**Product**
A screw cap for GL45 glass solvent bottles. It has six tube ports and an air inlet that lets filtered air in and keeps vapour from escaping.

**Who needs it and why**
HPLC laboratories draw solvent from open or loosely covered bottles. Vapour escapes, dust gets in, and the tubes wind up when a bottle is changed.

**Must fit**
- Bottle: GL45 neck, 44.7 to 45 mm outside, 30 mm bore, 4 mm thread pitch, 24 mm from rim to shoulder
- Tubes: two each of 1.6, 2.3 and 3.2 mm outside diameter, set to any depth by the user
- Spare ports: the lab's 1/4-28 UNF flat-bottom plugs, with a plain nose of at least 1.5 mm
- Air filter: exchangeable with Luer-lock filters (ISO 80369-7). Its open side takes a male Luer-lock vent line

**Targets**
- Changing a bottle twists the tubes by no more than a quarter turn
- Everything is done by hand, and the cap seals at 2 N m or less
- A tube holds against a 4 N pull
- At 300 ml/min withdrawal, vacuum in the bottle stays under 5 kPa
- Holds 10 kPa of vapour pressure, and the air inlet is shut at rest
- Keeps out particles above 0.5 µm
- Survives a 20 N sideways knock on the air filter
- At most 65 mm across, because bottles stand close together in the tray, and 95 mm high

**Environment**
- Water, methanol, acetonitrile and isopropanol, as splashes and vapour
- 5 to 40 °C in use, autoclaved at 121 °C
- Air filter and air inlet replaced about twice a year

**Business**
- 20,000 a year
- Works cost under €30, first filter included

**Design reasoning**

**What the bottle and the tubes demand**

The cap turns several times on the neck, yet six tubes may twist by only a quarter turn. The tubes must therefore stand still while the thread turns. The solvents rule out most rubbers wherever liquid or vapour reaches. The hardest mechanical case is the 20 N knock on the air filter, because the air inlet makes the cap tall.

**A collar that turns round a still insert**

A one-piece cap is cheapest, but it winds the tubes up by every turn of the thread. I split it into a threaded collar and a ported insert. The collar's lip has a 38.8 mm bore and runs in a groove 38.4 mm across, with 0.2 mm of play a side and 0.3 mm along the axis. The insert's head is 39.5 mm across. It starts at 38.7 mm and ramps up, so it snaps through the lip without a retaining ring.

The collar is polypropylene (PP) with 3¼ turns of GL45 thread. A knurled band brings it to 58.5 mm across. At 2 N m the hand pushes with 2000/29 = 69 N at the band, against 82 N on the bare 49 mm skirt.

**Sealing on glass with only PTFE in contact**

The insert is PTFE, which all four solvents leave alone. Pressed flat on the rim, it would seal poorly. At 1.5 N m and a friction of 0.17, the collar presses with about 1500/(4/2π + 0.17 × (22 + 20)) = 190 N. Spread over a face from 30 to 40 mm across, that is only 0.35 MPa. A rubber gasket on the rim would seal, but a solvent-proof one of this size is costly.

So the insert ends in a PTFE lip 0.5 mm thick. Its bead is 37.5 mm across with a 0.5 mm land, which raises the pressure to 190/(π × 37.5 × 0.5) = 3.2 MPa. A 3 mm silicone gasket behind the lip acts as its spring and stays outside the seal, so cheap rubber is enough. The bead stands 0.8 mm proud, which limits the gasket's squeeze to 27%.

**Seven ports inside a 30 mm bore**

The tubes must drop straight into the bottle. With 3.4 mm passages, the port circle can be at most 26.6 mm. The valve is 12.5 mm across and the nut heads 9.6 mm, so a valve in the centre needs a circle of at least 22.1 mm. I choose 24.5 mm. Seven equal places on one ring would leave under 0.5 mm between valve and nut even on the widest circle, and would hang the filter off to one side.

The tube ports are 1/4-28 with flat floors 8.5 mm down. The tap stops 1.4 mm above the floor, which a plug with a 1.5 mm nose clears.

**Gripping a tube at any depth**

Flanged tubes seal well, but their length is fixed and the user needs a flanging tool. A loose ferrule lets the tube slide until the nut is tightened. The ferrule is ETFE, with its flat end on the port's floor and a 30° cone pointing up into a 60° seat in the nut. The last 0.25 mm of travel closes the nose by 0.25 × tan 30° = 0.14 mm a side, through 0.03 mm of play and into the tube.

The nuts are PEEK. Finger torque of 0.3 N m puts about 14 MPa of shear in the shank of the 3.2 mm size, close to what PP bears. Three colours tell the tube sizes apart.

**Letting air in at a whisper of vacuum**

A sprung ball on a 3.4 mm hole would have to open at 1.5 kPa × 9.1 mm² = 14 mN, which calls for a very weak spring, hard to hold to tolerance. A membrane on a ring seat 6.5 mm across gets 50 mN from the same vacuum. It is a plain FFKM disc, 8 × 0.5 mm, which a post bows 0.25 mm into the seat. Vacuum folds it down on both sides of the post, and vapour pressure pushes it tighter. Opening at about 1.5 kPa is an estimate.

The narrowest bore in the air path is 2.2 mm. At 300 ml/min the air moves there at about 1.4 m/s, which costs only some ten pascals. The membrane and the filter decide the vacuum.

**A slim stem under a tall stack**

The valve screws into the centre port. Its stem lands on the port's floor and leaves 2 mm for a 2.5 mm O-ring, a squeeze of 20%. At the filter's rim the knock acts 43.8 mm above the insert's face. At the thread's root, 5.3 mm across with a 2.3 mm bore, the stress is 876/14.1 = 62 MPa. PP would yield, so the valve's housing is PEEK. At the filter's top, 54.6 mm up, the stress is 1092/14.1 = 77 MPa, and PEEK yields near 95 MPa.

The filter takes a stock 25 mm PTFE disc, 0.45 µm, lying flat between two clear PP shells. That keeps the stack low. At the rim PP is enough: the Luer cone alone would see 84/7.2 = 12 MPa. At the top it would see 300/7.2 = 42 MPa and yield without help from the lock.

**How each piece is made at 20,000 a year**

- **Insert:** turned from rod, then drilled and tapped, since PTFE can't be injection moulded. Bead, lip and groove are cut in one chucking.
- **Collar and filter outlet:** injection moulded on unscrewing cores. The collar's gussets and the filter's support ribs stop them turning with the core.
- **Nuts, ferrules, valve housing and filter inlet:** injection moulded. Jaws form the male threads and slides free the Luer lugs.
- **Gasket and membrane:** die-cut from sheet.
- **Bought:** O-ring and filter disc.

Ultrasonic shear joints close the valve and the filter without adhesive. Each melts an overlap of 0.25 mm a side, and a face ends the travel.

**Order of assembly**

1. Stretch the gasket over the insert's lip into its groove.
2. Snap the insert into the collar from below.
3. Drop in the ferrules, cones up, and run in the nuts.
4. Weld the valve outlet into the foot, lay the membrane on the post, weld on the valve inlet and test both directions.
5. Fit the O-ring and screw in the valve until it stops.
6. Lay the disc in the filter outlet, weld on the filter inlet, and lock the filter onto the valve.

**Check against the brief**

- **Bottle:** met. The collar's mouth ends about 16 mm below the rim, and the shoulder is at 24 mm. The thread is 45.3 mm wide for a 45 mm neck.
- **Tube twist:** to be tested. The collar turns freely until the seal meets the rim. From there it can drag the insert round by at most 0.8/4 of a turn, or 72°.
- **Tubes, plugs and Luer connections:** met by their sizes: 3.4 mm passages for 3.2 mm tubes, 1.4 mm below the tap for a 1.5 mm nose, ISO 80369-7 cones and threads.
- **Sealing by hand at 2 N m:** to be tested.
- **4 N tube pull:** to be tested.
- **Under 5 kPa at 300 ml/min:** to be tested.
- **10 kPa of vapour, shut at rest:** to be tested. The pressure lifts the insert with 11 N against some 190 N of clamping.
- **0.5 µm particles:** the disc is rated at 0.45 µm. That no air slips past its clamped rim is to be tested.
- **20 N knock:** to be tested. The stem stands it by the sums above, the Luer cone only at the rim. The lock's share and the PTFE thread's load must be worked out, and the welds are unproven.
- **Size:** met, 58.5 mm across (limit 65) and 84.1 mm high (limit 95).
- **Solvents, 5 to 40 °C and autoclave:** materials chosen for them; to be tested, with threads loose in the autoclave.
- **Replacing filter and air inlet:** both unscrew by hand; wear of the PTFE thread is to be tested.
- **Cost:** not costed. Silicone behind the PTFE lip, PP for the large mouldings and a single machined piece serve it.

These weak spots stay open, with the buyer still to be asked:

- PTFE creeps under the ferrules, so nuts need retightening after some days, or a spring behind the ferrule.
- The PTFE threads can be overtightened, and rising torque is the only warning. A torque limit has to be set.
- The valve has no shoulder on the insert, so until it gets one the cap must not be lifted by the filter.
- The filter overhangs the port circle, so tubes must lean out about 4 mm to pass it.
- With the insert pushed to one side, its head overlaps the lip by only 0.15 mm on the other. Tolerances have to be added up, and the head widened if they use that up.

One must be cured whatever the buyer says: there is no relief valve for a bottle that gets hot, and the membrane only shuts tighter, so the glass could burst or solvent spurt from a loosened nut. Before release, the air inlet must also let pressure out, little above the 10 kPa it has to hold, and by a way round the filter, because condensed solvent would wet the disc and block it. The model still lacks this pressure relief: its place in the valve, the force that holds it shut and the flow it must pass have to be worked out, and its opening pressure tried in solvent vapour.

design.py (build123d, millimetres) builds the pieces and their assembly, and ends with product, the parts list, where each made piece names the folder of its shop programs. Its other words: bodies: what moves as one, the first standing still; joins: how the copies of a body hold; joints: a tree, each at 0 in the pose drawn; stops: copies that meet at the end of a range; order: each copy with the way it comes from, and how far; show: about six seconds of the product at work; set: formed after fitting; limbs: a latch, tab or flap that bends as part of its piece; yearly: how many are made in a year; spec: the ratings, loads, sizes and flows of such a product; lead: screwed in along its way.

FILE: design.py
"""GL45 solvent reservoir safety cap: six tube ports round a filtered one-way air inlet."""
from math import atan, copysign, cos, degrees, radians, sin, tan

from build123d import *


CUT = Mode.SUBTRACT
DRAFT, FINE_DRAFT, EDGE, ROUND, WALL = 1, 0.6, 0.3, 0.5, 2

# Ultrasonic shear joints. One piece of each pair is moulded with SHEAR a side of interference, which the weld melts into a bead of flash
SHEAR, SHEAR_H, WELD_PLAY, MELT_TRAP, FLASH_H = 0.25, 1.4, 0.05, 0.85, 0.55

# Standard faces
GL45_D, GL45_PITCH, GL45_FROM, GL45_TO = 45.3, 4, 4, 17  # GL45 cap thread, DIN 168
UNF_D, UNF_PITCH, TAP_DRILL, TAP_ROOM = 6.35, 0.907, 5.4, 1.4  # 1/4-28 UNF flat-bottom port and fitting
LUER_MOUTH, LUER_TIP, LUER_DEPTH, LUER_WEDGE = 4.3, 3.95, 8, 6.2  # 6% Luer taper, ISO 80369-7
LOCK_D, LOCK_CREST, LOCK_LEAD, LOCK_STARTS, LOCK_PROUD = 8, 7, 5, 2, 2.1  # Luer lock, ISO 80369-7
RIDGE_ROOT, RIDGE_TIP, RIDGE_START, LUG_D, LUG_W, LUG_T = 0.9, 0.4, -155, 7.8, 2.8, 0.8
LUER_ANGLE = degrees(atan(0.06 / 2))
LOCK_IN = LUER_WEDGE - LOCK_PROUD

# Collar
COLLAR_H, SKIRT_D, SHOULDER_D, SHOULDER_Z, SHOULDER_DRAFT = 25, 49, 47.2, 21.3, 3
BAND_D, BAND_Z, BAND_TOP = 57.8, 13.5, 18.5
KNURLS, KNURL_D, RIBS, RIB_D, RIB_Z, RIB_PROUD = 120, 1.2, 64, 1.7, 2.5, 0.35
GUSSETS, GUSSET_T, GUSSET_R, GUSSET_Z, COLLAR_TURN = 8, 1.8, 28, 3.5, -9
BAND_WALL, MOUTH_D, ROOM_D, ROOM_Z, LIP_D, LIP_Z = 1.6, 45.8, 42.6, 20, 38.8, COLLAR_H - WALL

# Insert and gasket
HEAD_D, HEAD_TOP, HEAD_H, HEAD_RAMP, PORT_CIRCLE = 39.5, 38.7, 4.5, 3.5, 24.5
SIDE_PLAY, END_PLAY, FLANGE_D, FLANGE_T = 0.2, 0.3, 42, 3
GROOVE_D, GASKET_D, GASKET_BORE, GASKET_T = 31, 40, 30.3, 3
SEAL_T, BEAD_D, BEAD_LAND, BEAD_H = 0.5, 37.5, 0.5, 0.8  # the bead lies on the rim of a GL45 neck
PORT_DEPTH, VALVE_DEPTH, PORT_MOUTH, PASSAGE_D, PASSAGE_MOUTH = 8.5, 11.5, 6.8, 3.4, 3.6
NECK_D, FLANGE_Z = LIP_D - 2 * SIDE_PLAY, -(HEAD_H + WALL + END_PLAY)
GASKET_Z = FLANGE_Z - FLANGE_T
BODY_H = GASKET_T + SEAL_T - GASKET_Z
INSERT_H = BODY_H + BEAD_H
PORTS = [(PORT_CIRCLE / 2 * cos(radians(a)), PORT_CIRCLE / 2 * sin(radians(a))) for a in range(-90, 270, 60)]

# Nuts and ferrules
NUT_D, NUT_H, NUT_IN, GRIPS, GRIP_DEPTH, NUT_MOUTH = 9.6, 10, 5.7, 36, 0.2, 5.6
PLACES = {"Blue": PORTS[0:2], "Green": PORTS[2:4], "Black": PORTS[4:6]}
SHANK = {"Blue": 14, "Green": 13, "Black": 13}
TUBE = {"Blue": 3.2, "Green": 1.6, "Black": 2.3}  # the tube that each colour takes
TUBE_PLAY, GUIDE_D, GUIDE_Z, FUNNEL_H, SEAT_D, SEAT_ANGLE = 0.25, 3.6, 6, 1, 4.8, 30
FERRULE_D, BASE_H, FERRULE_ANGLE, NOSE_WALL, FERRULE_PLAY, FERRULE_BITE, LEAD_IN = 5.15, 2.2, 15, 0.55, 0.06, 0.25, 0.25

# Air inlet valve
ORING_BORE, ORING_CORD, ORING_GAP = 6, 2.5, 2
FOOT_D, FOOT_H, FOOT_FACE, FOOT_TAPER, WAIST_H = 11, 8.8, 10, 1.5, 3.7
VALVE_D, SEAM_D, SEAM_H, OUTLET_H, INLET_H = 12.5, 11.6, 1, 9, 8.3
STEP_D, STEP_H, VALVE_HUB_D, VALVE_HUB_H = 9.2, 1.4, 6.4, 6.4
STEM_NOSE, STEM_NOSE_H, WAIST_D, WAIST_BORE, SOCKET_DEPTH, AIR_D = 5.3, 2.8, 7, 4, 6.3, 2.5
WELD_D, WELD_H, CHAMBER_D, CROWN_T, BRIDGE_T, BRIDGE_H, POST_D = 10.2, 3.4, 8.4, 1.6, 1.2, 4, 1.6
SEAT_Z, SEAT_RING, SEAT_LAND, SEAT_DISH, SEAT_BORE = 2.6, 7, 0.25, 0.6, 3.4
MEMBRANE_D, MEMBRANE_T, PRELOAD = 8, 0.5, 0.25
INLET_TOP = INLET_H + STEP_H + VALVE_HUB_H

# Disc filter
FILTER_D, DISH_H, DISH_DRAFT, LID_D, LID_T, LID_CROWN = 28.8, 3.6, 2, 29.4, 1, 0.2
LOCK_OUTSIDE, LOCK_H, FILTER_HUB_D, FILTER_HUB_H = 10, 6.5, 6.7, 8
DISC_D, DISC_T, DISC_SQUEEZE, DISC_SEAT, DISC_OPEN = 25, 0.2, 0.05, 25.4, 23  # 25 mm filter disc
FLOOR_T, LEDGE_Z, SUPPORTS, SUPPORT_W, SUPPORT_FROM, CONE_BORE = 1.1, 1.7, 12, 0.7, 3.5, 2.2
RING_D, RING_H = DISC_SEAT + 2 * SHEAR, DISH_H - LEDGE_Z - DISC_T + DISC_SQUEEZE

# Heights in the assembly
DECK = COLLAR_H + HEAD_H
FOOT_Z = DECK + ORING_GAP
OUTLET_Z = FOOT_Z + FOOT_H + WAIST_H
INLET_Z = OUTLET_Z + OUTLET_H
MEMBRANE_Z = INLET_Z + SEAT_Z + PRELOAD / 2
FILTER_Z = INLET_Z + INLET_TOP - LOCK_IN + LOCK_H
LID_Z = FILTER_Z + DISH_H


def lean(length, angle=DRAFT):
    return abs(length) * tan(radians(angle))


def cone(d0, z0, d1, z1, mode=Mode.ADD):
    """A round feature on the axis, d0 across at z0 and d1 across at z1."""
    with BuildSketch(Plane.XZ) as section:
        Polygon((0, z0), (d0 / 2, z0), (d1 / 2, z1), (0, z1), align=None)
    revolve(section.sketch, Axis.Z, mode=mode)


def barrel(d, z0, z1, draft=0, mode=Mode.ADD):
    """A boss or bore that is d across at z0 and narrows toward z1 by its draft."""
    cone(d, z0, d - 2 * lean(z1 - z0, draft), z1, mode)


def circles(part, z):
    """The circular edges at height z, from the axis outward."""
    return part.edges().filter_by(GeomType.CIRCLE).filter_by_position(Axis.Z, z - 0.01, z + 0.01).sort_by(SortBy.RADIUS)


def grip_rib(d, length):
    """A round, drafted rib with a domed end."""
    with BuildPart() as rib:
        barrel(d, 0, length, DRAFT)
        fillet(circles(rib, length), d / 2 - lean(length) - 0.1)
    return rib.part


def gusset():
    """An arched web that ties the band to the shoulder above and the skirt below."""
    top_r, low_r = SHOULDER_D / 2 - WALL / 2, SKIRT_D / 2 - ROUND
    with BuildPart() as web:
        with BuildSketch(Plane.XZ):
            with BuildLine():
                upper = EllipticalCenterArc((top_r, BAND_TOP), GUSSET_R - top_r, COLLAR_H - EDGE - BAND_TOP, start_angle=0, arc_size=90)
                lower = EllipticalCenterArc((low_r, BAND_Z), GUSSET_R - low_r, BAND_Z - GUSSET_Z, start_angle=-90, arc_size=90)
                Line(lower @ 1, upper @ 0)
                Polyline(upper @ 1, (top_r, SHOULDER_Z), (low_r, BAND_TOP), lower @ 0)
            make_face()
        extrude(amount=GUSSET_T, both=True)
        with BuildSketch(Plane.XY.offset(BAND_TOP)):
            Rectangle(2 * BAND_D, GUSSET_T)
        extrude(amount=BAND_TOP, both=True, taper=FINE_DRAFT, mode=Mode.INTERSECT)
        fillet([e for e in web.edges() if e.center().X > SKIRT_D / 2 and abs(e.center().Y) > EDGE], ROUND)
    return web.part


def luer_hub(d, z0, z1, depth):
    """Female Luer lock, ISO 80369-7: hub, two lugs and the 6% socket."""
    barrel(d, z0, z1, FINE_DRAFT)
    with BuildSketch(Plane.XY.offset(z1)) as lugs:
        Circle(LUG_D / 2)
        Rectangle(2 * LUG_D, LUG_W, mode=Mode.INTERSECT)
    extrude(lugs.sketch, -LUG_T)
    barrel(LUER_MOUTH, z1, z1 - depth, LUER_ANGLE, CUT)


def weld_socket(d, mouth, tip, welded):
    """For a spigot that is d across at the mouth: a guide, then the shear step. As welded, the step's melt fills the chamfer at the spigot's tip."""
    step, trap = (tip + copysign(height, mouth - tip) for height in (SHEAR_H, MELT_TRAP))
    at_step, at_trap = (d - 2 * lean(z - mouth, FINE_DRAFT) for z in (step, trap))
    barrel(d + 2 * WELD_PLAY, mouth, step, FINE_DRAFT, CUT)
    if welded:
        cone(at_step, step, at_trap, trap, CUT)
        cone(at_trap, trap, at_trap - 2 * MELT_TRAP, tip, CUT)
    else:
        barrel(at_step - 2 * SHEAR, step, tip, FINE_DRAFT, CUT)


def lock_ridge():
    """One start of the Luer lock's thread. It runs out in the dish's floor, so that its core can unscrew."""
    crest, root = LOCK_CREST / 2, LOCK_D / 2 + 0.1
    with BuildPart() as ridge:
        with BuildLine() as path:
            Helix(LOCK_LEAD, LOCK_H, LOCK_D / 2)
        with BuildSketch(Plane.XZ):
            Polygon((crest, -RIDGE_TIP / 2), (root, -RIDGE_ROOT / 2), (root, RIDGE_ROOT / 2), (crest, RIDGE_TIP / 2), align=None)
        sweep(path=path.wire(), is_frenet=True)
    return ridge.part


def ferrule_sizes(colour):
    """The nose's diameter and height. The cone is slimmer than the nut's seat, so the nose closes first."""
    nose = TUBE[colour] + 2 * NOSE_WALL
    return nose, PORT_DEPTH - NUT_IN + FERRULE_BITE + (SEAT_D - nose) / 2 / lean(1, SEAT_ANGLE)


def make_collar():
    skirt_r, band_r, shoulder_r = SKIRT_D / 2, BAND_D / 2, SHOULDER_D / 2
    root_r, inner_r, band_lean = skirt_r + lean(BAND_TOP), band_r - BAND_WALL, lean(BAND_TOP - BAND_Z)
    with BuildPart() as collar:
        with BuildSketch(Plane.XZ):  # skirt, hollow band and shoulder
            Polygon((0, 0), (skirt_r, 0), (root_r, BAND_TOP), (root_r + WALL / 2, BAND_TOP), (inner_r - band_lean, BAND_TOP - WALL / 2),
                    (inner_r, BAND_Z), (band_r, BAND_Z), (band_r - band_lean, BAND_TOP), (shoulder_r, SHOULDER_Z),
                    (shoulder_r - lean(COLLAR_H - SHOULDER_Z, SHOULDER_DRAFT), COLLAR_H), (0, COLLAR_H), align=None)
        revolve()
        fillet(circles(collar, 0) + circles(collar, COLLAR_H), ROUND)
        fillet(circles(collar, SHOULDER_Z) + circles(collar, BAND_TOP - WALL / 2), WALL / 2)
        cone(MOUTH_D, 0, GL45_D, GL45_FROM, CUT)  # lead-in for the neck
        barrel(GL45_D, GL45_FROM, GL45_TO, 0, CUT)  # GL45 thread
        cone(GL45_D, GL45_TO, ROOM_D, ROOM_Z, CUT)
        barrel(ROOM_D, ROOM_Z, LIP_Z, DRAFT, CUT)
        fillet(circles(collar, LIP_Z), EDGE)
        barrel(LIP_D, LIP_Z, COLLAR_H, 0, CUT)
        with Locations((0, 0, BAND_Z)), PolarLocations(band_r + RIB_PROUD - KNURL_D / 2, KNURLS):
            add(grip_rib(KNURL_D, BAND_TOP - BAND_Z - 0.1))
        with Locations((0, 0, BAND_TOP + ROUND)), PolarLocations(root_r + RIB_PROUD - RIB_D / 2, RIBS):
            add(grip_rib(RIB_D, BAND_TOP + ROUND - RIB_Z), rotation=(180, 0, 0))
        with PolarLocations(0, GUSSETS):
            add(gusset())
    return collar.part


def make_insert():
    """z = 0 is the ported face."""
    with BuildPart() as insert:
        barrel(HEAD_TOP, 0, -ROUND - EDGE)
        fillet(circles(insert, 0), ROUND)
        cone(HEAD_TOP, -ROUND, HEAD_D, -HEAD_RAMP)  # the ramp snaps through the collar's lip
        barrel(HEAD_D, -HEAD_RAMP, -HEAD_H)
        barrel(NECK_D, -HEAD_H, FLANGE_Z)
        barrel(FLANGE_D, FLANGE_Z, GASKET_Z)
        chamfer(circles(insert, FLANGE_Z)[-1], EDGE)
        barrel(GROOVE_D, GASKET_Z, -BODY_H)
        barrel(GASKET_D, SEAL_T - BODY_H, -BODY_H)  # a thin lip holds the gasket in its groove and keeps the solvent from it
        cone(BEAD_D + BEAD_LAND + 2 * BEAD_H, -BODY_H, BEAD_D + BEAD_LAND, -INSERT_H)  # sealing bead
        cone(BEAD_D - BEAD_LAND - 2 * BEAD_H, -BODY_H, BEAD_D - BEAD_LAND, -INSERT_H, CUT)
        CounterBoreHole(AIR_D / 2, TAP_DRILL / 2, VALVE_DEPTH)  # the valve's 1/4-28 port, whose floor stops the stem
        CounterSinkHole(UNF_D / 2, PORT_MOUTH / 2, VALVE_DEPTH - TAP_ROOM, 90)
        with Locations(*PORTS):  # 1/4-28 flat-bottom ports; the tap stops short of the floor
            CounterBoreHole(PASSAGE_D / 2, TAP_DRILL / 2, PORT_DEPTH)
            CounterSinkHole(UNF_D / 2, PORT_MOUTH / 2, PORT_DEPTH - TAP_ROOM, 90)
        chamfer([e for e in circles(insert, -PORT_DEPTH) if e.radius < PASSAGE_MOUTH / 2], (PASSAGE_MOUTH - PASSAGE_D) / 2)
    return insert.part


def make_gasket():
    with BuildPart() as gasket:  # the spring behind the insert's sealing lip
        with BuildSketch():
            Circle(GASKET_D / 2)
            Circle(GASKET_BORE / 2, mode=CUT)
        extrude(amount=-GASKET_T)
    return gasket.part


def make_nut(colour):
    """1/4-28 flangeless nut; z = 0 is its tip."""
    bore, shank = TUBE[colour] + TUBE_PLAY, SHANK[colour]
    floor, top = shank + WALL, shank + NUT_H
    with BuildPart() as nut:
        barrel(UNF_D, 0, shank)
        barrel(NUT_D, shank, top, DRAFT)
        chamfer(circles(nut, 0), ROUND)  # to the thread's root
        fillet([circles(nut, shank)[0], *circles(nut, top)], ROUND)
        barrel(NUT_MOUTH, top, floor, DRAFT, CUT)
        fillet(circles(nut, floor), ROUND)
        cone(GUIDE_D + 2 * lean(floor - GUIDE_Z), floor, GUIDE_D, GUIDE_Z, CUT)
        cone(GUIDE_D, GUIDE_Z, bore, GUIDE_Z - FUNNEL_H, CUT)
        barrel(bore, 0, GUIDE_Z, 0, CUT)
        cone(SEAT_D, 0, bore, (SEAT_D - bore) / 2 / lean(1, SEAT_ANGLE), CUT)  # closes the ferrule
        with Locations((0, 0, shank)), PolarLocations(NUT_D / 2 - GRIP_DEPTH, GRIPS), Locations(Rot(0, -DRAFT, 0) * Pos(0, 0, NUT_H / 2)):
            Box(1, 1, NUT_H + 1, rotation=(0, 0, -45), align=(Align.MIN, Align.MIN, Align.CENTER), mode=CUT)  # vee grooves
    return nut.part


def make_ferrule(colour):
    nose, top = ferrule_sizes(colour)
    with BuildPart() as ferrule:  # its flat end seals on the port's floor, its nose on the tube
        barrel(FERRULE_D, BASE_H, 0, FINE_DRAFT)
        barrel(nose, top, BASE_H, -FERRULE_ANGLE)
        barrel(TUBE[colour] + FERRULE_PLAY, 0, top, 0, CUT)
        chamfer(circles(ferrule, top)[0], LEAD_IN)
    return ferrule.part


def make_valve_foot(welded=True):
    """z = 0 is the face that squeezes the O-ring."""
    tip, floor = -ORING_GAP - VALVE_DEPTH, FOOT_H - SOCKET_DEPTH
    with BuildPart() as foot:
        barrel(UNF_D, 0, tip + STEM_NOSE_H)  # 1/4-28 stem
        chamfer(circles(foot, tip + STEM_NOSE_H), ROUND)
        barrel(STEM_NOSE, tip + STEM_NOSE_H, tip, FINE_DRAFT)  # lands on the port's floor, which sets the O-ring's squeeze
        cone(FOOT_FACE, 0, FOOT_D, FOOT_TAPER)
        barrel(FOOT_D, FOOT_TAPER, FOOT_H, FINE_DRAFT)
        chamfer(circles(foot, FOOT_H), EDGE)
        fillet(circles(foot, 0)[0], EDGE)
        weld_socket(WAIST_D - 2 * lean(WAIST_H, FINE_DRAFT), FOOT_H, floor, welded)
        barrel(AIR_D, tip, FOOT_H, FINE_DRAFT, CUT)
    return foot.part


def make_valve_outlet(welded=True):
    tip, shoulder, step = -WAIST_H - SOCKET_DEPTH, OUTLET_H - SEAM_H, OUTLET_H + WELD_H - SHEAR_H
    melted, top = (SHEAR, step + SHEAR_H + FLASH_H) if welded else (0, step + SHEAR_H)
    with BuildPart() as outlet:
        barrel(WAIST_D, 0, tip, FINE_DRAFT)  # welded into the foot
        barrel(VALVE_D, shoulder, 0, FINE_DRAFT)
        chamfer(circles(outlet, tip), MELT_TRAP)
        fillet(circles(outlet, 0), ROUND)
        cone(VALVE_D, shoulder, SEAM_D, OUTLET_H)
        barrel(WELD_D, OUTLET_H, step, FINE_DRAFT)  # welded into the inlet, whose step melts its end
        barrel(WELD_D - 2 * (lean(step - OUTLET_H, FINE_DRAFT) + melted), step, top, FINE_DRAFT)
        chamfer(circles(outlet, top), EDGE)
        barrel(CHAMBER_D, top, WALL, DRAFT, CUT)  # its wall centres the membrane
        fillet(circles(outlet, WALL), WALL / 2)
        barrel(WAIST_BORE, tip, WALL, FINE_DRAFT, CUT)
        with BuildSketch(Plane.XY.offset(WALL)):  # a bridge carries the post that bows the membrane into its seat
            Rectangle(BRIDGE_T, CHAMBER_D + WALL / 2)
        extrude(amount=BRIDGE_H, taper=FINE_DRAFT)
        barrel(POST_D, OUTLET_H + SEAT_Z - MEMBRANE_T + PRELOAD, WALL, -FINE_DRAFT)
    return outlet.part


def make_valve_inlet():
    """z = 0 is the face that lands on the outlet and ends the weld."""
    ceiling = INLET_H - CROWN_T
    with BuildPart() as inlet:
        cone(SEAM_D, 0, VALVE_D, SEAM_H)
        barrel(VALVE_D, SEAM_H, INLET_H, FINE_DRAFT)
        barrel(STEP_D, INLET_H, INLET_H + STEP_H, DRAFT)
        weld_socket(WELD_D, 0, WELD_H, welded=False)  # this step keeps its shape
        barrel(WELD_D - 2 * (lean(WELD_H, FINE_DRAFT) + SHEAR), WELD_H, ceiling, FINE_DRAFT, CUT)
        barrel(SEAT_RING, SEAT_Z, ceiling, -DRAFT)  # ring seat
        fillet(circles(inlet, ceiling), EDGE)
        cone(SEAT_RING - 2 * SEAT_LAND, SEAT_Z, SEAT_BORE, SEAT_Z + SEAT_DISH, CUT)  # backs the membrane against the bottle's pressure
        luer_hub(VALVE_HUB_D, INLET_H + STEP_H, INLET_TOP, LUER_DEPTH)
        barrel(SEAT_BORE, SEAT_Z, INLET_H + STEP_H, FINE_DRAFT, CUT)
    return inlet.part


def make_membrane():
    """z = 0 is the face that lies on the seat. Post and seat bow it by PRELOAD; it is drawn flat, half of that into each."""
    with BuildPart() as membrane:  # a plain disc, alike on both faces and free at its edge
        barrel(MEMBRANE_D, 0, -MEMBRANE_T)
    return membrane.part


def make_filter_outlet(welded=True):
    """Dish with a male Luer lock, ISO 80369-7; z = 0 is its underside."""
    tip = -LOCK_H - LOCK_PROUD
    with BuildPart() as dish:
        barrel(FILTER_D, DISH_H, 0, DISH_DRAFT)
        barrel(LOCK_OUTSIDE, 0, -LOCK_H, FINE_DRAFT)
        fillet(circles(dish, 0), ROUND)
        barrel(LOCK_D, -LOCK_H, 0, 0, CUT)
        barrel(LUER_TIP, tip, 0, -LUER_ANGLE)
        fillet(circles(dish, 0)[0], EDGE)
        with Locations((0, 0, ROUND - LOCK_H)), PolarLocations(0, LOCK_STARTS, start_angle=RIDGE_START):
            add(lock_ridge())
        weld_socket(RING_D, DISH_H, DISH_H - RING_H, welded)
        barrel(DISC_SEAT, LEDGE_Z + DISC_T, LEDGE_Z, 0, CUT)
        barrel(DISC_OPEN, LEDGE_Z, FLOOR_T, 0, CUT)
        with BuildSketch(Plane.XY.offset(FLOOR_T)):  # ribs under the disc
            with PolarLocations(SUPPORT_FROM, SUPPORTS):
                Rectangle(DISC_D / 2 - SUPPORT_FROM, SUPPORT_W, align=(Align.MIN, Align.CENTER))
        extrude(amount=LEDGE_Z - FLOOR_T)
        barrel(CONE_BORE, tip, FLOOR_T, -FINE_DRAFT, CUT)
    return dish.part


def make_filter_inlet():
    """Lid with a female Luer lock; z = 0 is its underside, which lands on the dish's rim and ends the weld."""
    top = LID_T + FILTER_HUB_H
    with BuildPart() as lid:
        barrel(LID_D, 0, LID_T)
        cone(LID_D, LID_T, FILTER_HUB_D, LID_T + LID_CROWN)
        barrel(RING_D, 0, -RING_H, FINE_DRAFT)  # clamps the disc, and the weld's melt embeds the disc's edge
        chamfer(circles(lid, -RING_H), MELT_TRAP)
        barrel(DISC_OPEN, -RING_H, 0, DRAFT, CUT)
        fillet(circles(lid, 0)[0], EDGE)
        luer_hub(FILTER_HUB_D, LID_T + LID_CROWN, top, top)
        fillet(circles(lid, LID_T + LID_CROWN)[-1], ROUND)
    return lid.part


def make_filter_disc():
    with BuildPart() as disc:
        barrel(DISC_D, 0, DISC_T)
    return disc.part


def make_oring():
    with BuildPart() as oring:
        Torus((ORING_BORE + ORING_CORD) / 2, ORING_CORD / 2)
    return oring.part


if __name__ == "__main__":
    nuts = {c: [Pos(x, y, DECK - NUT_IN) * make_nut(c) for x, y in PLACES[c]] for c in TUBE}
    ferrules = {c: [Pos(x, y, DECK - PORT_DEPTH) * make_ferrule(c) for x, y in PLACES[c]] for c in TUBE}
    assembly = Compound(children=[
        Pos(0, 0, DECK) * make_insert(),  # Insert-1
        Rot(0, 0, COLLAR_TURN) * make_collar(),  # Collar-1
        Pos(0, 0, DECK + GASKET_Z) * make_gasket(),  # Gasket-1
        *nuts["Blue"],  # Blue nut
        *nuts["Green"],  # Green nut
        *nuts["Black"],  # Black nut
        *ferrules["Blue"],  # Ferrule 3.2
        *ferrules["Green"],  # Ferrule 1.6
        *ferrules["Black"],  # Ferrule 2.3
        Pos(0, 0, DECK + ORING_GAP / 2) * make_oring(),  # O-ring-1
        Pos(0, 0, FOOT_Z) * make_valve_foot(),  # Valve foot-1
        Pos(0, 0, OUTLET_Z) * make_valve_outlet(),  # Valve outlet-1
        Pos(0, 0, MEMBRANE_Z) * make_membrane(),  # Valve membrane-1
        Pos(0, 0, INLET_Z) * make_valve_inlet(),  # Valve inlet-1
        Pos(0, 0, FILTER_Z) * make_filter_outlet(),  # Filter outlet-1
        Pos(0, 0, FILTER_Z + LEDGE_Z) * make_filter_disc(),  # Filter disc-1
        Pos(0, 0, LID_Z) * make_filter_inlet(),  # Filter inlet-1
    ])


def thread(male, z0, z1, x=0, y=0, d=UNF_D, pitch=UNF_PITCH):
    return {"male": male, "d": d, "pitch": pitch, "from": [x, y, z0], "to": [x, y, z1]}


def turn(depth, pitch=UNF_PITCH):
    return round(360 * depth / pitch)


def screw_joint(name, on, depth, holds_by, x=0, y=0, pitch=UNF_PITCH, **more):
    return {"name": name, "type": "screw", "on": on, "moves": name, "at": [x, y, DECK], "axis": UP, "pitch": pitch,
            "range": [0, turn(depth, pitch)], "comes_out": True, "holds_by": holds_by, **more}


def flap(name, side):
    """The air folds the membrane down on both sides of its post."""
    x0, x1 = sorted((side * POST_D / 2, side * MEMBRANE_D))
    return {"name": name, "of": "Valve membrane-1", "box": [[x0, -MEMBRANE_D, -2 * MEMBRANE_T], [x1, MEMBRANE_D, MEMBRANE_T]],
            "at": [side * POST_D / 2, 0, MEMBRANE_Z - MEMBRANE_T / 2], "axis": [0, side, 0], "range": [0, FLAP_OPEN]}


def act(name, grip, at, by, curve, **more):
    return {"act": name, "from": curve[0][0], "to": curve[-1][0], "grip": grip, "at": at, "by": by, "curve": curve, "source": "worked", **more}


UP, DOWN = [0, 0, 1], [0, 0, -1]
COLOURS, GREY = {"Blue": "#55bbec plastic", "Green": "#6aa82c plastic", "Black": "black plastic"}, "#b9bbbc plastic"
FITTINGS = [(f"{c.lower()} nut {k}", f"{c} nut-{k}", f"Ferrule {TUBE[c]}-{k}", place) for c in TUBE for k, place in enumerate(PLACES[c], 1)]
NUT_JOINTS, NUTS, FERRULES, _ = map(list, zip(*FITTINGS))
NUT_AT = [0, -(PORT_CIRCLE + NUT_D) / 2, DECK - NUT_IN + SHANK["Blue"] + NUT_H / 2]
BAND_AT = [BAND_D / 2, 0, (BAND_Z + BAND_TOP) / 2]
CAP_BY = ["Gasket-1", ["Collar-1", "Insert-1"], "thread on glass"]
FLAPS, FLAP_OPEN = {"left flap": -1, "right flap": 1}, 25

product = {
    "name": "HPLC solvent reservoir safety cap, GL45",
    "yearly": 20000,
    "pieces": {
        "Insert": {"folder": "insert", "material": "PTFE", "finish": "white plastic",
                   "threads": [thread(False, 0, TAP_ROOM - VALVE_DEPTH), *[thread(False, 0, TAP_ROOM - PORT_DEPTH, x, y) for x, y in PORTS]]},
        "Collar": {"folder": "collar", "material": "PP", "finish": "translucent white plastic", "threads": [thread(False, GL45_FROM, GL45_TO, d=GL45_D, pitch=GL45_PITCH)]},
        "Gasket": {"folder": "gasket", "material": "silicone", "finish": "white rubber"},  # 40 Shore A
        **{f"{c} nut": {"folder": f"nut_{c.lower()}", "material": "PEEK", "finish": COLOURS[c], "threads": [thread(True, 0, SHANK[c] - UNF_PITCH)]} for c in TUBE},
        **{f"Ferrule {TUBE[c]}": {"folder": f"ferrule_{c.lower()}", "material": "ETFE", "finish": "white plastic"} for c in TUBE},
        "O-ring": {"bought": f"ORING {ORING_BORE}x{ORING_CORD}", "material": "rubber FFKM", "finish": "black rubber"},
        "Valve foot": {"folder": "valve_foot", "material": "PEEK", "finish": GREY, "set": True, "threads": [thread(True, STEM_NOSE_H - ORING_GAP - VALVE_DEPTH, -UNF_PITCH)]},
        "Valve outlet": {"folder": "valve_outlet", "material": "PEEK", "finish": GREY, "set": True},
        "Valve membrane": {"folder": "valve_membrane", "material": "rubber FFKM", "finish": "black rubber"},  # 55 Shore A: opens at about 1.5 kPa
        "Valve inlet": {"folder": "valve_inlet", "material": "PEEK", "finish": GREY},
        "Filter outlet": {"folder": "filter_outlet", "material": "PP medical", "finish": "clear", "set": True},
        "Filter disc": {"bought": "PTFE filter membrane 25 mm, 0.45 um", "material": "PTFE", "finish": "white plastic", "grams": 0.1},
        "Filter inlet": {"folder": "filter_inlet", "material": "PP medical", "finish": "clear"},
    },
    "bodies": {
        "insert": ["Insert-1"],
        "collar": ["Collar-1"],
        **{joint: [nut] for joint, nut in zip(NUT_JOINTS, NUTS)},
        "valve": ["Valve foot-1", "O-ring-1", "Valve outlet-1", "Valve membrane-1", "Valve inlet-1"],
        "filter": ["Filter outlet-1", "Filter disc-1", "Filter inlet-1"],
    },
    "joins": [["Gasket-1", "Insert-1", "press"], ["Collar-1", "Insert-1", "snap"],
              ["Valve outlet-1", "Valve foot-1", "weld"], ["Valve inlet-1", "Valve outlet-1", "weld"], ["Filter inlet-1", "Filter outlet-1", "weld"]],
    "joints": [
        {"name": "swivel", "type": "hinge", "on": "insert", "moves": "collar", "at": [0, 0, COLLAR_H], "axis": UP},
        # At 0 a nut is tight: it has closed its ferrule's nose by 0.14 a side, through the bore's 0.03 of play and into the tube
        *[screw_joint(joint, "insert", NUT_IN, [nut, ferrule], *place) for joint, nut, ferrule, place in FITTINGS],
        screw_joint("valve", "insert", VALVE_DEPTH, ["O-ring-1", "Insert-1"]),
        screw_joint("filter", "valve", LOCK_IN, ["Filter outlet-1", "Valve inlet-1"], pitch=LOCK_LEAD, starts=LOCK_STARTS),
    ],
    "stops": [{"joint": "valve", "at": 0, "between": ["Valve foot-1", "Insert-1"]}],
    "limbs": [flap(name, side) for name, side in FLAPS.items()],
    "order": [
        {"put": ["Insert-1"]},
        {"put": ["Gasket-1"], "from": DOWN, "travel": 10},
        {"put": ["Collar-1"], "from": UP, "travel": 35},
        {"put": FERRULES, "from": UP, "travel": 15},
        {"put": NUTS, "from": UP, "travel": 15},
        {"group": "valve", "steps": [
            {"put": ["Valve foot-1"]},
            {"put": ["Valve outlet-1"], "from": UP, "travel": 15},
            {"put": ["Valve membrane-1"], "from": UP, "travel": 10},
            {"put": ["Valve inlet-1"], "from": UP, "travel": 10},
            {"put": ["O-ring-1"], "from": DOWN, "travel": 20}]},
        {"put": ["@valve"], "from": UP, "travel": 30},
        {"group": "filter", "steps": [
            {"put": ["Filter outlet-1"]},
            {"put": ["Filter disc-1"], "from": UP, "travel": 10},
            {"put": ["Filter inlet-1"], "from": UP, "travel": 10}]},
        {"put": ["@filter"], "from": UP, "travel": 10, "lead": LOCK_LEAD, "at": [0, 0, FILTER_Z]},
    ],
    "show": [
        {"move": {**dict.fromkeys(NUT_JOINTS, 1440), "filter": turn(LOCK_IN, LOCK_LEAD)}, "seconds": 1.6},
        {"move": {**dict.fromkeys(NUT_JOINTS, 0), "filter": 0}, "seconds": 1.6},
        {"move": {"swivel": -360}, "seconds": 1.8},
        {"move": dict.fromkeys(FLAPS, FLAP_OPEN), "seconds": 0.5},
        {"move": dict.fromkeys(FLAPS, 0), "seconds": 0.5},
    ],
    "spec": {
        "mates": [["Collar-1", "GL45 cap"], ["Insert-1", "1/4-28 port"], ["Blue nut-1", "1/4-28 fitting"], ["Valve foot-1", "1/4-28 fitting"],
                  ["Valve inlet-1", "luer female lock"], ["Filter outlet-1", "luer male lock"], ["Filter inlet-1", "luer female lock"], ["Filter outlet-1", "filter 25"]],
        "wetted": ["Insert-1", *FERRULES, "Valve foot-1", "O-ring-1", "Valve outlet-1", "Valve membrane-1", "Valve inlet-1"],
        "meets": ["water", "methanol", "acetonitrile", "isopropanol", "autoclave"], "range_c": [5, 121], "bar": 0.1,
        "size": [58.5, 58.5, 84], "grams": 54,
        # In use every tube port is shut by the user's tube, or by a 1/4-28 blind plug with a plain nose of 1.5 or more
        "flows": [{"of": "air", "bar": 0.1, "in": [0, 0, LID_Z + FILTER_HUB_H], "out": [0, 0, DECK - BODY_H + 0.5],
                   "open": dict.fromkeys(FLAPS, FLAP_OPEN), "shut": dict.fromkeys(FLAPS, 0), "bore": 2}],
        "loads": [{"joint": "blue nut 1", "newton_metres": 0.3}, {"joint": "filter", "newton_metres": 0.12},
                  {"on": "Filter outlet-1", "newtons": 20, "way": [1, 0, 0], "at": [-FILTER_D / 2, 0, FILTER_Z + DISH_H / 2]}],
        "acts": [
            act("push tube through fitting", "Blue nut-1", NUT_AT, ["tube sliding in the slack ferrule"],
                [[0, 0], [25, 0.5], [180, 0.5]], mate="PTFE tube 3.2", hold="Insert-1", source="estimated"),  # the hand grips the tube, just above this nut
            act("fitting nut", "Blue nut-1", NUT_AT, [["Blue nut-1", "Ferrule 3.2-1"], ["Blue nut-1", "Insert-1"]],
                [[turn(NUT_IN), 5], [turn(FERRULE_BITE), 10], [turn(FERRULE_BITE / 2), 55], [0, 130]], joint="blue nut 1", hold="Insert-1"),
            act("screw in air valve", "Valve inlet-1", [VALVE_D / 2, 0, INLET_Z + INLET_H / 2], [["O-ring-1", "Insert-1"], ["Valve foot-1", "Insert-1"]],
                [[turn(VALVE_DEPTH), 5], [turn(ORING_CORD - ORING_GAP), 10], [20, 80], [0, 250]], joint="valve", hold="Insert-1"),
            act("luer lock", "Filter outlet-1", [FILTER_D / 2, 0, FILTER_Z + DISH_H / 2], [["Filter outlet-1", "Valve inlet-1"]],
                [[turn(LOCK_IN, LOCK_LEAD), 2], [25, 5], [0, 80]], joint="filter", hold="Valve inlet-1", source="usual value"),
            act("screw cap", "Collar-1", BAND_AT, CAP_BY, [[900, 20], [45, 40], [22, 700], [0, 1500]], mate="GL45 bottle", hold="Insert-1"),
            act("turn collar round the insert", "Collar-1", BAND_AT, [["Collar-1", "Insert-1"]], [[0, 1], [360, 1]], joint="swivel", hold="Insert-1"),
            act("unscrew cap", "Collar-1", BAND_AT, CAP_BY, [[0, 800], [22, 400], [45, 40], [900, 20]], mate="GL45 bottle", hold="Insert-1", source="usual value"),
            act("lift", "Collar-1", BAND_AT, ["weight"], [[0, 0.5], [200, 0.5]], mate="GL45 bottle"),
        ],
    },
}
